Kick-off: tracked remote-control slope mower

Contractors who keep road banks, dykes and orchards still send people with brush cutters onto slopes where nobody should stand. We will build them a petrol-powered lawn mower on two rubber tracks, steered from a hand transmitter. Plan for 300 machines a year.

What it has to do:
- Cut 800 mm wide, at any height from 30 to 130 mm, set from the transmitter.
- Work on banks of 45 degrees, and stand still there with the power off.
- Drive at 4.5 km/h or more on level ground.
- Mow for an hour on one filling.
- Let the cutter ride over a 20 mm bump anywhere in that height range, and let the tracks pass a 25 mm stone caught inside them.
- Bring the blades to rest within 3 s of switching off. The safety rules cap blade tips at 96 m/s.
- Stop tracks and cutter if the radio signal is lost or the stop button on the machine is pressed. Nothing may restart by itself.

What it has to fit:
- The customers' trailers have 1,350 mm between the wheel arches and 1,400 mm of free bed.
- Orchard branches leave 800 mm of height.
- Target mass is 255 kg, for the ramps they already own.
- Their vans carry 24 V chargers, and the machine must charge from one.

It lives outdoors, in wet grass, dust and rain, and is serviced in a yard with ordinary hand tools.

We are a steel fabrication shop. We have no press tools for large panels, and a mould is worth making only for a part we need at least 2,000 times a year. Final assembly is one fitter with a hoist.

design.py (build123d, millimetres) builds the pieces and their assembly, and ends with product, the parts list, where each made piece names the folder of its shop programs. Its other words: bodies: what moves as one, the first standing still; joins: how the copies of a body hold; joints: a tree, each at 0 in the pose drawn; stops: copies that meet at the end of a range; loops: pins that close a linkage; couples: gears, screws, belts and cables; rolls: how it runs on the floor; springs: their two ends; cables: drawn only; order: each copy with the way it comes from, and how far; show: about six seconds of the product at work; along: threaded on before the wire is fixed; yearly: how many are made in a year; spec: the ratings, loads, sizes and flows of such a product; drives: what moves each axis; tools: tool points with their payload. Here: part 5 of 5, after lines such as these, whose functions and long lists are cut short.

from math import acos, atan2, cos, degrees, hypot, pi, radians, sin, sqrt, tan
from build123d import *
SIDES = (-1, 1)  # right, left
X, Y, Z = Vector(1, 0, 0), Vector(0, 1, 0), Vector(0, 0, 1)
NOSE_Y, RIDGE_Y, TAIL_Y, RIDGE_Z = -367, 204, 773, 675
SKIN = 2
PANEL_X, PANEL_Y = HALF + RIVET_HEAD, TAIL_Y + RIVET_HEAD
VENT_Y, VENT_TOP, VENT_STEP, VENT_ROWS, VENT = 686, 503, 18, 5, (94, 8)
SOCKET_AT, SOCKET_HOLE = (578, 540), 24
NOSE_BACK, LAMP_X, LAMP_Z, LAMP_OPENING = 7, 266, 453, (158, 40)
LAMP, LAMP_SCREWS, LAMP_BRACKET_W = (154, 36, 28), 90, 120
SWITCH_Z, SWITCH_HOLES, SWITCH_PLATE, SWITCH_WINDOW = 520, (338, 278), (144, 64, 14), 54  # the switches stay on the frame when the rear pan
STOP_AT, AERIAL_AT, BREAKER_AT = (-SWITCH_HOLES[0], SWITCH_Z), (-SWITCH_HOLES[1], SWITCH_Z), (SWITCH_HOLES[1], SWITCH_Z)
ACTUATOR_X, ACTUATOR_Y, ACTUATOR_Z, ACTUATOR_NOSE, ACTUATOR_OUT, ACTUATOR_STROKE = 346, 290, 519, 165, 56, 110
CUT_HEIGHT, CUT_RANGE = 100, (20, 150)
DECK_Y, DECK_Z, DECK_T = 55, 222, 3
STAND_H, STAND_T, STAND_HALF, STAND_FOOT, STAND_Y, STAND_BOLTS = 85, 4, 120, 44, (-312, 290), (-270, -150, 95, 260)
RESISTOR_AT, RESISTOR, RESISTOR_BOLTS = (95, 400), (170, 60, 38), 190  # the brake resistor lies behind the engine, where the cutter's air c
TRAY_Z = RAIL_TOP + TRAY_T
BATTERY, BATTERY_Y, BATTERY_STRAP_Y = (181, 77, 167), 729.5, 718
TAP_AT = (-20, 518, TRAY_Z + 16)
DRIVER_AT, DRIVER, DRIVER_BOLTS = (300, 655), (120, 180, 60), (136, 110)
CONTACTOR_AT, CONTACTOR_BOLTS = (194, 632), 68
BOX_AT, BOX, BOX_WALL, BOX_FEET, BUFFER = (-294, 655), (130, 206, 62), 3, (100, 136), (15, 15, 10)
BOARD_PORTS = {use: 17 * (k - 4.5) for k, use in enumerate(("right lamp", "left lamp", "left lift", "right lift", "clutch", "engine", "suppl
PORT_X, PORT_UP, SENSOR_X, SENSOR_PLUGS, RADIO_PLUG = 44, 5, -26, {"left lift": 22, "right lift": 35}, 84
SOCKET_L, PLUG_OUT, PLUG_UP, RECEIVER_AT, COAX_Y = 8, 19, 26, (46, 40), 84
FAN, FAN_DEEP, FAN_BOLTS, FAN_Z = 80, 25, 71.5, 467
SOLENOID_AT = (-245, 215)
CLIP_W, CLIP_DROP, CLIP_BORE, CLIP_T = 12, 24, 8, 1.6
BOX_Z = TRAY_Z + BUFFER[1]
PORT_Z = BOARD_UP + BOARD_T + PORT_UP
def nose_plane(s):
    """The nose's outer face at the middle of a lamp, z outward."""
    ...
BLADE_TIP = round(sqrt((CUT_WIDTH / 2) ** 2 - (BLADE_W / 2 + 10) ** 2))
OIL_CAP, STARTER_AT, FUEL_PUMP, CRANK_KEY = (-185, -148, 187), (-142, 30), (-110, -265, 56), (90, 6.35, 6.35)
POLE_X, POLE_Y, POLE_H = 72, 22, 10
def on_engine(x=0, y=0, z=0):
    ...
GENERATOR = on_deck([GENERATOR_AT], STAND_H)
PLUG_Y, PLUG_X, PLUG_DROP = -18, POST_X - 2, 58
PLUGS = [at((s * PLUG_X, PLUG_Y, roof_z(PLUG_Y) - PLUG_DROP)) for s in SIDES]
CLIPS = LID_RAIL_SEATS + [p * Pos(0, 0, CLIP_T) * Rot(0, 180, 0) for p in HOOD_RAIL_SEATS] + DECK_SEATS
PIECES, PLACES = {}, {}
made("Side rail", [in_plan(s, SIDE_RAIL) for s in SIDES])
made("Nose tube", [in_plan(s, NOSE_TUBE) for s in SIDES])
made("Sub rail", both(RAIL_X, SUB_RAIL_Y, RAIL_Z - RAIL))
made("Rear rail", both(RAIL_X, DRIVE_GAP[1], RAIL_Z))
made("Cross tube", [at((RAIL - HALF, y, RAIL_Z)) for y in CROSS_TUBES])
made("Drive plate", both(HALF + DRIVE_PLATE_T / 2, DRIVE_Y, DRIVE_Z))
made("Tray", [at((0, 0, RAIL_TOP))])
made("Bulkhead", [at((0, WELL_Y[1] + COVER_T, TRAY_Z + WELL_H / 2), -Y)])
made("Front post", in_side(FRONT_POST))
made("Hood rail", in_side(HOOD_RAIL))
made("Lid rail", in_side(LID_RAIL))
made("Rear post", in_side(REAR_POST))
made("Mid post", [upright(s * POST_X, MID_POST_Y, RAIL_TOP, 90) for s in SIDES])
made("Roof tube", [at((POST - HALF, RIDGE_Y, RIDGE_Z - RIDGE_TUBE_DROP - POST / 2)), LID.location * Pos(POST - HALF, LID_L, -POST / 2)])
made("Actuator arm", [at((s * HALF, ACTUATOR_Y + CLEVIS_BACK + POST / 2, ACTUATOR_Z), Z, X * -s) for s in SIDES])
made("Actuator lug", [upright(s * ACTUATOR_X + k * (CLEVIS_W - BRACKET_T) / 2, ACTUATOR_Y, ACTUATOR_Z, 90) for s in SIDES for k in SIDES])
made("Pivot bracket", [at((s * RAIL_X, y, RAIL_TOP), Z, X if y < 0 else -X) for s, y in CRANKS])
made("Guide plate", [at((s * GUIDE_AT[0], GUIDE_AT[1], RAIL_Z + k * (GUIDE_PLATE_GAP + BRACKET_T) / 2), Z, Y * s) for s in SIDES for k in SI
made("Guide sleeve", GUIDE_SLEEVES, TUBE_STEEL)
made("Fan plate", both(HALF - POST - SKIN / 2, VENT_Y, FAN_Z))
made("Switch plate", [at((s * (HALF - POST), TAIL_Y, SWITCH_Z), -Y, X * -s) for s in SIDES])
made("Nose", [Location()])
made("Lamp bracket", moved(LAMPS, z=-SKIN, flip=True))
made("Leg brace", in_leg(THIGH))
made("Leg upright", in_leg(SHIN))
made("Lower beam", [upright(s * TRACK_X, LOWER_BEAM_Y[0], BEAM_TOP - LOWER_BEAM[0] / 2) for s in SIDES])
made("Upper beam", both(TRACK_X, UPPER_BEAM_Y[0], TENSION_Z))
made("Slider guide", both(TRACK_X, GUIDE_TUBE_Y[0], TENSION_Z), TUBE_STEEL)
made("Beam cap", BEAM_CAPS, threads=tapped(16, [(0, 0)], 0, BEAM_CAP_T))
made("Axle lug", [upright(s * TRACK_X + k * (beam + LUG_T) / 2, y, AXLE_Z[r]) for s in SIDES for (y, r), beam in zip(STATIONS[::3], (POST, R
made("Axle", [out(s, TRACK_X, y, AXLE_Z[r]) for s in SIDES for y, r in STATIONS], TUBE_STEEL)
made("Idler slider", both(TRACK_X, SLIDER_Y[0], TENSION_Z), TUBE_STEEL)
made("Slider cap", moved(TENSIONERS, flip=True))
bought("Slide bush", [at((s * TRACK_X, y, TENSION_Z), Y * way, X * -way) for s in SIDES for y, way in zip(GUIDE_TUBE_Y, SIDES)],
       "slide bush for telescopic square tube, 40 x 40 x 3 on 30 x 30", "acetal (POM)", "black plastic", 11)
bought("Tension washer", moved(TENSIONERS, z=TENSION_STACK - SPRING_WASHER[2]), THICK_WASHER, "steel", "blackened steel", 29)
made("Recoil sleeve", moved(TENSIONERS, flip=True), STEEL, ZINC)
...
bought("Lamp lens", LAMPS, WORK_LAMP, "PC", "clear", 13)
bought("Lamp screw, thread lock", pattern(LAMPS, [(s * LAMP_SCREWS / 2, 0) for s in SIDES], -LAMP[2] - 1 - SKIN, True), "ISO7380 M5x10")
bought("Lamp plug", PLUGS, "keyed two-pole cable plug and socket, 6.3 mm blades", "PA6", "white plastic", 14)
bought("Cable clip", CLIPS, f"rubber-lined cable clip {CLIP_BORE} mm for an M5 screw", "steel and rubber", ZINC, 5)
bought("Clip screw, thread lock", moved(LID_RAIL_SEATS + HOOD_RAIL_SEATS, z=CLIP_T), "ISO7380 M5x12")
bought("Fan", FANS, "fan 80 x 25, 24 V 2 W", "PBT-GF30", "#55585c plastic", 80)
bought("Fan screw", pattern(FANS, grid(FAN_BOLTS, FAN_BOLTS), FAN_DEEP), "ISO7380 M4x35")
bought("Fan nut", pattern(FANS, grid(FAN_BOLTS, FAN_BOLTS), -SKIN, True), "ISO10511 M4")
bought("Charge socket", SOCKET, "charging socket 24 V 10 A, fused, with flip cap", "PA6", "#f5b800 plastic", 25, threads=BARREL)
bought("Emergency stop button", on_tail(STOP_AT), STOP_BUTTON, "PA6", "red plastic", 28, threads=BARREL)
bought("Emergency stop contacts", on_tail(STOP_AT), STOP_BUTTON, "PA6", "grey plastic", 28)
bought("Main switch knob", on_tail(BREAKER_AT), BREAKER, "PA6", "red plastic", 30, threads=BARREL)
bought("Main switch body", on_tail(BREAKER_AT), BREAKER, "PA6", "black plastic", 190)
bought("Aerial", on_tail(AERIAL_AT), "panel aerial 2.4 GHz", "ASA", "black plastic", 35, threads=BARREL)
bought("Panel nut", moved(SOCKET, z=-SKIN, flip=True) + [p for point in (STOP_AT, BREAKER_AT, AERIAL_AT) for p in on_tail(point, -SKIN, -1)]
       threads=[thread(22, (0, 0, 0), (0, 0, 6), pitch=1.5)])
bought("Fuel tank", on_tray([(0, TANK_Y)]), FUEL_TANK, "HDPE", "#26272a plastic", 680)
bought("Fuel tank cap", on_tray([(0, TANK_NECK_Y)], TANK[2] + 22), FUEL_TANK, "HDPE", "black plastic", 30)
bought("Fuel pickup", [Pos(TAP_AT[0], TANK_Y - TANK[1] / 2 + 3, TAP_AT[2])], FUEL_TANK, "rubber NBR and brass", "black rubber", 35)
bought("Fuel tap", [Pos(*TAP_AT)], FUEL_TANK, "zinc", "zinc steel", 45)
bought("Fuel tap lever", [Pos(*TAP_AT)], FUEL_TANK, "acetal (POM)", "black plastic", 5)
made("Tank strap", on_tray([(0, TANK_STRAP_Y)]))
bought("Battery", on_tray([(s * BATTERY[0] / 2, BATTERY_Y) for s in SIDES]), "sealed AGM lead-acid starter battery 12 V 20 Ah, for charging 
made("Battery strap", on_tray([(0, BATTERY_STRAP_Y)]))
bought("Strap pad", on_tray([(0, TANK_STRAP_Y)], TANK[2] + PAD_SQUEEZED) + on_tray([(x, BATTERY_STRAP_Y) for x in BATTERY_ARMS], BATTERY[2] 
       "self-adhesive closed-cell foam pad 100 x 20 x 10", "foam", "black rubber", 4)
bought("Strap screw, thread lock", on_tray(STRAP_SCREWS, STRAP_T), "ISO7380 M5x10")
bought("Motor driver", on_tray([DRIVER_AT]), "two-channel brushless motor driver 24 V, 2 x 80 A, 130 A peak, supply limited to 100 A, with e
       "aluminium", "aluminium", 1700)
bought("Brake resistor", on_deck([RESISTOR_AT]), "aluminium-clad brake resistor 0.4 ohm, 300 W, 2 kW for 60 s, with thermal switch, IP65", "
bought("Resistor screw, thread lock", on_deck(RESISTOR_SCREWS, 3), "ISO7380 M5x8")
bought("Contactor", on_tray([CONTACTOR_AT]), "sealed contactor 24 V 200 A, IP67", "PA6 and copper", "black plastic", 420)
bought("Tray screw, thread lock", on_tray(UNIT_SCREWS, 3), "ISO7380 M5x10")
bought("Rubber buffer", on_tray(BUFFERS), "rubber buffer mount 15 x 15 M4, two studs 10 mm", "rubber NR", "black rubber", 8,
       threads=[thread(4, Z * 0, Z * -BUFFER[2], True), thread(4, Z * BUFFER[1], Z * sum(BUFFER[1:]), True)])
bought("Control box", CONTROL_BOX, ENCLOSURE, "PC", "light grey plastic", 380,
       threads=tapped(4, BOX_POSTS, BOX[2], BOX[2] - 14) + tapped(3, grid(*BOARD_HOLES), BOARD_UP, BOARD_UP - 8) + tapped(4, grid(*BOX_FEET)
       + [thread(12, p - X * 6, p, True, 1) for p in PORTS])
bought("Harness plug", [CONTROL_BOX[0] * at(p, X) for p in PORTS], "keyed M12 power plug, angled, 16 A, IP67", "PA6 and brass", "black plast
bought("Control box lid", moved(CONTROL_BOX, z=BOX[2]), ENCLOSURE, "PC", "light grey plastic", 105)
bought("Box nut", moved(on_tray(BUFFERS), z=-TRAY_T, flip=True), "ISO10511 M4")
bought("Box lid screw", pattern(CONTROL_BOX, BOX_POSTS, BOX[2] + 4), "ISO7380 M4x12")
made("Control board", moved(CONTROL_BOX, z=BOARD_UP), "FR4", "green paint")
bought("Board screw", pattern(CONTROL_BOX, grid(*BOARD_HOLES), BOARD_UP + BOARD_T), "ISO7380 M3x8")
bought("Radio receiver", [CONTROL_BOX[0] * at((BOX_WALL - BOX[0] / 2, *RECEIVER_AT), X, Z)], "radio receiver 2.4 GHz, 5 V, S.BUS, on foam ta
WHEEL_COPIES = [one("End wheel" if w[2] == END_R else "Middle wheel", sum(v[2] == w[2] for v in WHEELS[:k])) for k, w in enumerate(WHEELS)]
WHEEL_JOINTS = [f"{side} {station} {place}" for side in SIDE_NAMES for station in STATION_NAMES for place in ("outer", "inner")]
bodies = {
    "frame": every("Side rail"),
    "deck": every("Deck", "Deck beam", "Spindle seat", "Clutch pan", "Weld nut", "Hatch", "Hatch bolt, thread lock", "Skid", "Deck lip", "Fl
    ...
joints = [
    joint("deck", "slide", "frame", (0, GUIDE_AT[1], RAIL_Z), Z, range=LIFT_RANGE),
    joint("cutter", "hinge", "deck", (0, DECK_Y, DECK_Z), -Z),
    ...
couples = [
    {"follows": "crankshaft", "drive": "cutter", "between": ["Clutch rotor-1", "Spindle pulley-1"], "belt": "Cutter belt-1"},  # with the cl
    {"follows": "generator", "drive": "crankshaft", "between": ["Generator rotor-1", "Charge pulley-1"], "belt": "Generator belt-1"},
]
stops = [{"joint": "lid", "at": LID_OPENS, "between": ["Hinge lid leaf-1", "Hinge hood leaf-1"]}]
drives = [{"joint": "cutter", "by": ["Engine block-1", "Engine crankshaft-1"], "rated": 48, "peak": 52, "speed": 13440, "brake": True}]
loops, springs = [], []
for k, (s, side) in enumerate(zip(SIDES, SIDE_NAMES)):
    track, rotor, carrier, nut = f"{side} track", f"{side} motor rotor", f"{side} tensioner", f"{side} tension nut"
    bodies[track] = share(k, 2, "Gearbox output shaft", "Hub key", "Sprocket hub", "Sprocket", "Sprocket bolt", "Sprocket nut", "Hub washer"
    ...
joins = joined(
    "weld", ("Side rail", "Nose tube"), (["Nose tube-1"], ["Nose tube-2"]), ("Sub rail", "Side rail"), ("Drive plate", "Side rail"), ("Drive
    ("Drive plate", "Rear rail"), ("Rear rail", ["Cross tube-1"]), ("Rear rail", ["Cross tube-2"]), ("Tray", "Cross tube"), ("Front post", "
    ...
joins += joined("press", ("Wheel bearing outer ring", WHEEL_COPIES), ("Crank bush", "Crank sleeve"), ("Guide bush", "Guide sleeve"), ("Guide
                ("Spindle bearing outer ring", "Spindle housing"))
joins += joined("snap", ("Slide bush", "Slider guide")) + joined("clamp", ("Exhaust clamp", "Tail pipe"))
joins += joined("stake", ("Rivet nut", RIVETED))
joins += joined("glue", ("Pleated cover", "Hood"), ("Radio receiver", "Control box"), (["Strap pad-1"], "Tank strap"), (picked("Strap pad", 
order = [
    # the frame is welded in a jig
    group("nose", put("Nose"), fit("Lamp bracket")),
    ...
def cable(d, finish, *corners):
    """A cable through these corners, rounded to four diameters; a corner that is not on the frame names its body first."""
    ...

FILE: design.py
def port(name, z, aside=0):
    """From a plug on the control box up to z."""
    x, y = BOX_AT[0] + BOX[0] / 2 + PLUG_OUT, BOX_AT[1] + BOARD_PORTS[name] + aside
    return (x, y, BOX_Z + PORT_Z + PLUG_UP), (x, y, z)


def in_box(d, *corners):
    return cable(d, SHEATH, *((BOX_AT[0] + x, BOX_AT[1] + y, BOX_Z + z) for x, y, z in corners))

def clipped(k, way=-Y, body="frame"):
    """Through one of the clips, roughly this way."""
    middle, along = (CLIPS[k] * Pos(0, -CLIP_DROP, CLIP_BORE / 2 + CLIP_T + 0.1)).position, Plane(CLIPS[k]).x_dir
    along *= 34 if along.dot(way) > 0 else -34
    return (body, *(middle - along)), (body, *(middle + along))


def at_engine(x, y, z):
    return "deck", *on_engine(x, y, z)[0].position


def sensor_lead(port_name, y):
    """Inside the control box, from an actuator's socket over the relays to its plug."""
    entry, high = BOARD_PORTS[port_name], BOX[2] - 12
    return in_box(2, (BOX_INSIDE, entry, PORT_Z + 4), (BOX_INSIDE - 8, entry, PORT_Z + 4), (BOX_INSIDE - 8, entry, high), (SENSOR_X, y, high), (SENSOR_X, y, PORT_Z))


RED, SHEATH = "red rubber", "black rubber"
POLE_Z, POLES_Y, PLUG_Z = TRAY_Z + BATTERY[2] + POLE_H, BATTERY_Y + POLE_Y, PLUGS[0].position.Z
OUTER_POLE, INNER_POLE, LUG_Z = BATTERY[0] / 2 + POLE_X, BATTERY[0] / 2 - POLE_X, POLE_Z - 4
LINE_X, LOAD_X, MAIN_Z, CONTROL_Z = BREAKER_AT[0] - 19, BREAKER_AT[0] + 19, BREAKER_AT[1], BREAKER_AT[1] + 16  # the main switch's studs
CONTACTOR_Z, DRIVER_TOP, BOX_INSIDE = TRAY_Z + 70 + POLE_H, TRAY_Z + DRIVER[2], BOX[0] / 2 - BOX_WALL
DRIVER_Z, LOOP_Y = DRIVER_TOP + POLE_H, 372
B_PLUS, B_MINUS = ((GENERATOR[0] * Pos(0, s * 24, 146)).position for s in SIDES)
SOLENOID_X, SOLENOID_Y, SOLENOID_TOP = SOLENOID_AT[0], DECK_Y + SOLENOID_AT[1], DECK_Z + 78
SOCKET_X = 28 - PANEL_X - SKIN
RESISTOR_LEAD = (RESISTOR_AT[0] - RESISTOR[0] / 2, DECK_Y + RESISTOR_AT[1], DECK_Z + RESISTOR[2] / 2)

# Supply rails. A sheathed cable holds both leads of what it feeds; lugs, stud boots and cable ties aren't drawn
#   24 V battery, two 12 V 20 Ah in series, behind the main switch's 125 A pole, 16 mm2: starter solenoid and starter, contactor.
#       The generator charges it with 28 V 80 A through the solenoid's battery stud. Generator, engine block and battery are joined by earth leads.
#   24 V drive, 100 A at most, behind the contactor: the motor driver. It gives each motor 80 A, 130 A peak, through a 10 mm2 phase cable; a second cable reaches
#       the Hall encoder and the brake, which falls in when this rail or the driver's enable input drops. At 45 degrees 100 A climb at 3.6 km/h, the generator alone at 2.7.
#       Downhill the driver's chopper holds the rail under 29 V with the brake resistor, which takes 2 kW, 72 A, through a silicone cable of 2 x 10 mm2 and a pair
#       for its thermal switch. The driver slows a descent to 2 kW, after 60 s to 300 W; if the switch trips, it sets the spring brakes until a new start.
#       It also feeds the left fan.
#   24 V control, behind the main switch's 20 A pole, 2.5 mm2: the charging socket, and the control board with its 15 A fuse: relays for each lift actuator
#       (3 A, so that the one ahead can wait), lamps (1.5 A), blade clutch (2.3 A), starter coil (2 A), ignition and contactor; the right fan.
#       One contact of the stop button feeds the run relay, the other the contactor's coil. The run relay feeds all other coils and the driver's enable input, and holds itself:
#       once it has dropped, only a new start from the transmitter pulls it in. At rest the relays earth the ignition and leave the blade brake on.
#   5 V, 0.1 A, from the board's regulator: controller, radio receiver and the actuators' Hall encoders. Without a radio signal all relays drop.
# Whatever passes from the frame to the deck hangs in a loop that gives the deck's whole travel. No lead passes over the tank or is fast to a panel at the rear.
cables = [
    # battery, main switch, contactor, driver, brake resistor
    cable(8, RED, (7 - INNER_POLE, POLES_Y, LUG_Z), (INNER_POLE - 7, POLES_Y, LUG_Z)),
    cable(8, RED, (OUTER_POLE + 7, POLES_Y, LUG_Z), (200, POLES_Y, LUG_Z), (222, 712, MAIN_Z), (LINE_X - 4, 712, MAIN_Z)),
    cable(3, RED, (LINE_X, 715, MAIN_Z + 4), (LINE_X, 715, CONTROL_Z - 2.5)),
    cable(8, RED, (LOAD_X, 707, MAIN_Z), (LOAD_X, 645, MAIN_Z), (LOAD_X, 645, 468), (CONTACTOR_AT[0], 645, 468), (CONTACTOR_AT[0], 645, CONTACTOR_Z)),
    cable(8, RED, (CONTACTOR_AT[0], 619, CONTACTOR_Z), (CONTACTOR_AT[0], 619, 457), (325, 619, 457), (325, 730, 457), (325, 730, DRIVER_Z)),
    cable(8, SHEATH, (-OUTER_POLE, POLES_Y, POLE_Z), (-OUTER_POLE, POLES_Y, 558), (231, POLES_Y, 558), (231, POLES_Y, 490), (275, 730, 455), (275, 730, DRIVER_Z)),
    cable(13, SHEATH, (290, DRIVER_AT[1] - DRIVER[1] / 2, 396), (290, 520, 396), (100, 520, 392), (100, 400, 379), (-80, 400, 379), ("deck", -80, *RESISTOR_LEAD[1:]), ("deck", *RESISTOR_LEAD)),
    # starter and generator
    cable(8, RED, (CONTACTOR_AT[0], 650, CONTACTOR_Z - 5), (CONTACTOR_AT[0], 690, CONTACTOR_Z - 5), (CONTACTOR_AT[0], 690, 552), (-295, 690, 552), (-295, LOOP_Y, 552), (-295, LOOP_Y, 330),
          ("deck", -295, LOOP_Y, 250), ("deck", -262, 322, 250), ("deck", -262, 345, 350), ("deck", SOLENOID_X, SOLENOID_Y + 12, 350), ("deck", SOLENOID_X, SOLENOID_Y + 12, SOLENOID_TOP)),
    cable(8, RED, ("deck", SOLENOID_X, SOLENOID_Y - 12, SOLENOID_TOP), ("deck", SOLENOID_X, SOLENOID_Y - 12, DECK_Z + STAND_H + 80), at_engine(STARTER_AT[0] - 40, STARTER_AT[1], 80)),
    cable(8, RED, ("deck", *B_PLUS), ("deck", B_PLUS.X, B_PLUS.Y, 485), ("deck", -110, B_PLUS.Y, 485), ("deck", -216, -170, 228), *clipped(8, Y, "deck"), *clipped(9, Y, "deck"),
          ("deck", -282, 225, SOLENOID_TOP - 8), ("deck", -282, SOLENOID_Y + 12, SOLENOID_TOP - 8), ("deck", SOLENOID_X - 3, SOLENOID_Y + 12, SOLENOID_TOP - 8)),
    cable(8, SHEATH, ("deck", *B_MINUS), ("deck", B_MINUS.X, B_MINUS.Y, 490), at_engine(0, -304, 183), at_engine(0, -304, 146)),
    cable(8, SHEATH, (-OUTER_POLE - 7, POLES_Y, LUG_Z), (-245, POLES_Y, LUG_Z), (-245, 600, 538), (-245, LOOP_Y + 6, 538), (-245, LOOP_Y + 6, 380), ("deck", -225, LOOP_Y + 6, 290),
          ("deck", -165, 328, 327), at_engine(-108, 62.5, 20)),
    # track motors
    cable(14, SHEATH, (256, 580, DRIVER_TOP), (256, 580, 514), (256, 481, 514)),
    cable(6, SHEATH, (240, 580, 390), (218, 580, 390), (218, 580, 514), (222, 481, 514)),
    cable(14, SHEATH, (290, 580, DRIVER_TOP), (290, 580, 548), (150, 495, 548), (-90, 462, 518), (-212, 462, 518)),
    cable(6, SHEATH, (320, 580, DRIVER_TOP), (320, 580, 566), (150, 470, 566), (-90, 442, 518), (-212, 442, 518)),
    # lamps and actuators
    cable(7, SHEATH, *port("right lamp", 470), (-345, 545, 490), (-372, 540, 580), clipped(1)[0], clipped(0)[1], (-378, 235, 622), *clipped(4), (-PLUG_X, PLUG_Y + 24, PLUG_Z)),
    cable(7, SHEATH, *port("left lamp", 498), (-200, 530, 498), (-60, 530, 590), (330, 524, 592), clipped(3)[0], clipped(2)[1], (378, 235, 622), *clipped(6), (PLUG_X, PLUG_Y + 24, PLUG_Z)),
    *(cable(8, SHEATH, (s * PLUG_X, PLUG_Y - 22, PLUG_Z), (s * PLUG_X, -75, PLUG_Z), *clipped(k), (s * PLUG_X, -316, 505), (s * PLUG_X, -316, LAMP_Z - 8),
            tuple(nose_plane(s).from_local_coords((0, 0, -68))), tuple(nose_plane(s).from_local_coords((0, 0, -LAMP[2] - 1)))) for s, k in zip(SIDES, (5, 7))),
    cable(5, SHEATH, *port("left lift", 514), (-205, 516, 520), (-90, 512, 582), (ACTUATOR_X, 500, 580), (ACTUATOR_X, 400, 572), ("left actuator", ACTUATOR_X, ACTUATOR_Y - 15, 565)),
    cable(5, SHEATH, *port("right lift", 528), (-222, 540, 535), (-240, 490, 570), (-ACTUATOR_X, 420, 572), (-ACTUATOR_X, 340, 565), ("right actuator", -ACTUATOR_X, ACTUATOR_Y - 15, 565)),
    # blade clutch, ignition and starter coil
    cable(5, SHEATH, *port("clutch", 544), (-200, LOOP_Y + 8, 544), (-200, LOOP_Y + 8, 340), ("deck", -200, 416, 228), *clipped(10, X, "deck"), ("deck", 0, 416, 230),
          ("deck", 0, DECK_Y + STAND_Y[1] + 8, 230)),
    cable(6, SHEATH, *port("engine", 558), (-178, 540, 558), (-178, LOOP_Y + 4, 558), (-178, LOOP_Y + 4, 400), ("deck", -165, LOOP_Y + 10, 335), ("deck", -105, 383, 335), at_engine(-95, 135, 95),
          at_engine(-65, 92.5, 95)),
    cable(5, SHEATH, at_engine(-109, -29, 95), at_engine(-195, -50, 95), ("deck", -195, 200, 300), ("deck", -195, SOLENOID_Y, 250), ("deck", SOLENOID_X + 21, SOLENOID_Y, 250)),
    # stop button and contactor coil
    cable(5, SHEATH, *port("stop", 470), (STOP_AT[0] + 6, 680, 512), (STOP_AT[0] + 6, 726, 512)),
    cable(5, SHEATH, (STOP_AT[0] - 6, 726, 530), (STOP_AT[0] - 6, 700, 530), (-300, 712, 566), (178, 712, 566), (178, 650, 566), (178, 650, CONTACTOR_Z - POLE_H)),
    # both leads of the control board and of the charging socket
    cable(3, RED, *port("supply", 480, -2), (-196, 699, 538), (240, 699, 538), (LOAD_X, 685, CONTROL_Z), (LOAD_X, 711, CONTROL_Z)),
    cable(3, SHEATH, *port("supply", 474, 2), (-196, 707, 534), (-130, 707, 534), (-130, POLES_Y, LUG_Z + 2), (7 - OUTER_POLE, POLES_Y, LUG_Z + 2)),
    cable(3, RED, (SOCKET_X, SOCKET_AT[0] - 3, SOCKET_AT[1]), (-345, SOCKET_AT[0] - 3, SOCKET_AT[1]), (-345, 660, 562), (-320, 722, 576), (LOAD_X, 715, 576), (LOAD_X, 715, CONTROL_Z + 2.5)),
    cable(3, SHEATH, (SOCKET_X, SOCKET_AT[0] + 3, SOCKET_AT[1]), (-360, SOCKET_AT[0] + 3, SOCKET_AT[1]), (-360, 690, 556), (-330, 742, 558), (-OUTER_POLE - 4, 742, 545), (-OUTER_POLE - 4, POLES_Y - 5, POLE_Z)),
    # fans, and the driver's command and enable lines
    cable(4, SHEATH, *port("fan", 446), (-300, 622, 446), (-395, 622, 446), (-395, VENT_Y - FAN / 2, 446)),
    cable(4, SHEATH, (360, 580, 387), (395, 580, 387), (395, 580, 452), (395, VENT_Y - FAN / 2, 452)),
    cable(4, SHEATH, *port("driver", 548), (185, 731.5, 548), (222, 672, 500), (222, 672, 395), (240, 672, 395)),
    # inside the control box: from each socket to its terminal, the actuators' sensors, receiver and aerial
    *(in_box(4, (BOX_INSIDE, y, PORT_Z), (PORT_X + 4, y, PORT_Z)) for y in BOARD_PORTS.values()),
    *(sensor_lead(name, y) for name, y in SENSOR_PLUGS.items()),
    in_box(2, (16 - BOX_INSIDE, 62, 50), (SENSOR_X, 62, 50), (SENSOR_X, RADIO_PLUG, 50), (SENSOR_X, RADIO_PLUG, PORT_Z)),
    in_box(3, (13 - BOX_INSIDE, RECEIVER_AT[0] + 26, RECEIVER_AT[1]), (13 - BOX_INSIDE, COAX_Y, RECEIVER_AT[1]), (-82, COAX_Y, RECEIVER_AT[1]), (-82, COAX_Y, 100),
           *((AERIAL_AT[0] - BOX_AT[0], y - BOX_AT[1], z - BOX_Z) for y, z in ((735, 480), (735, SWITCH_Z), (TAIL_Y - 13, SWITCH_Z)))),
    # fuel hose from the tap to the engine's pump; a spring clip holds it on each barb
    cable(11, SHEATH, (TAP_AT[0] - 30, *TAP_AT[1:]), (-100, *TAP_AT[1:]), (-100, 455, 425), (-105, 380, 440), ("deck", -145, 335, 353), at_engine(-145, -110, 46),
          at_engine(FUEL_PUMP[0], -170, FUEL_PUMP[2]), at_engine(FUEL_PUMP[0], FUEL_PUMP[1] + 40, FUEL_PUMP[2])),
]

product = {
    "name": "Tracked remote-controlled slope mower",
    "yearly": 300,
    "pieces": PIECES,
    "bodies": bodies,
    "joins": joins,
    "joints": joints,
    "loops": loops,
    "couples": couples,
    "stops": stops,
    "springs": springs,
    "drives": drives,
    "tools": [{"on": "Blade-1", "at": [BLADE_TIP, DECK_Y, CUT_HEIGHT], "payload_kg": 0}],
    "rolls": {"along": [0, -1, 0], "wheels": [[WHEEL_JOINTS[w], WHEEL_COPIES[w]] for w in (6, 14)], "driven_by": WHEEL_JOINTS[6]},
    "cables": cables,
    "order": order,
    "show": [
        {"move": {"right lift": -35, "left lift": -35, "cutter": 720}, "seconds": 1.5},
        {"move": {"right track": 360, "left track": 360, "cutter": 2520}, "seconds": 2, "steady": True},
        {"move": {"right track": 180, "left track": 180, "cutter": 3600}, "seconds": 1, "steady": True},
        {"move": {"right lift": 40, "left lift": 40, "lid": 80}, "seconds": 1.5},
    ],
    "spec": {
        "grams": 255000,
        "size": [1200, 1240, 690], "volts": 24, "watts": 2700, "use": "vehicle, outdoor",
        "loads": [{"joint": "right track", "newton_metres": 200}, {"joint": "cutter", "newton_metres": 52}],
    },
}
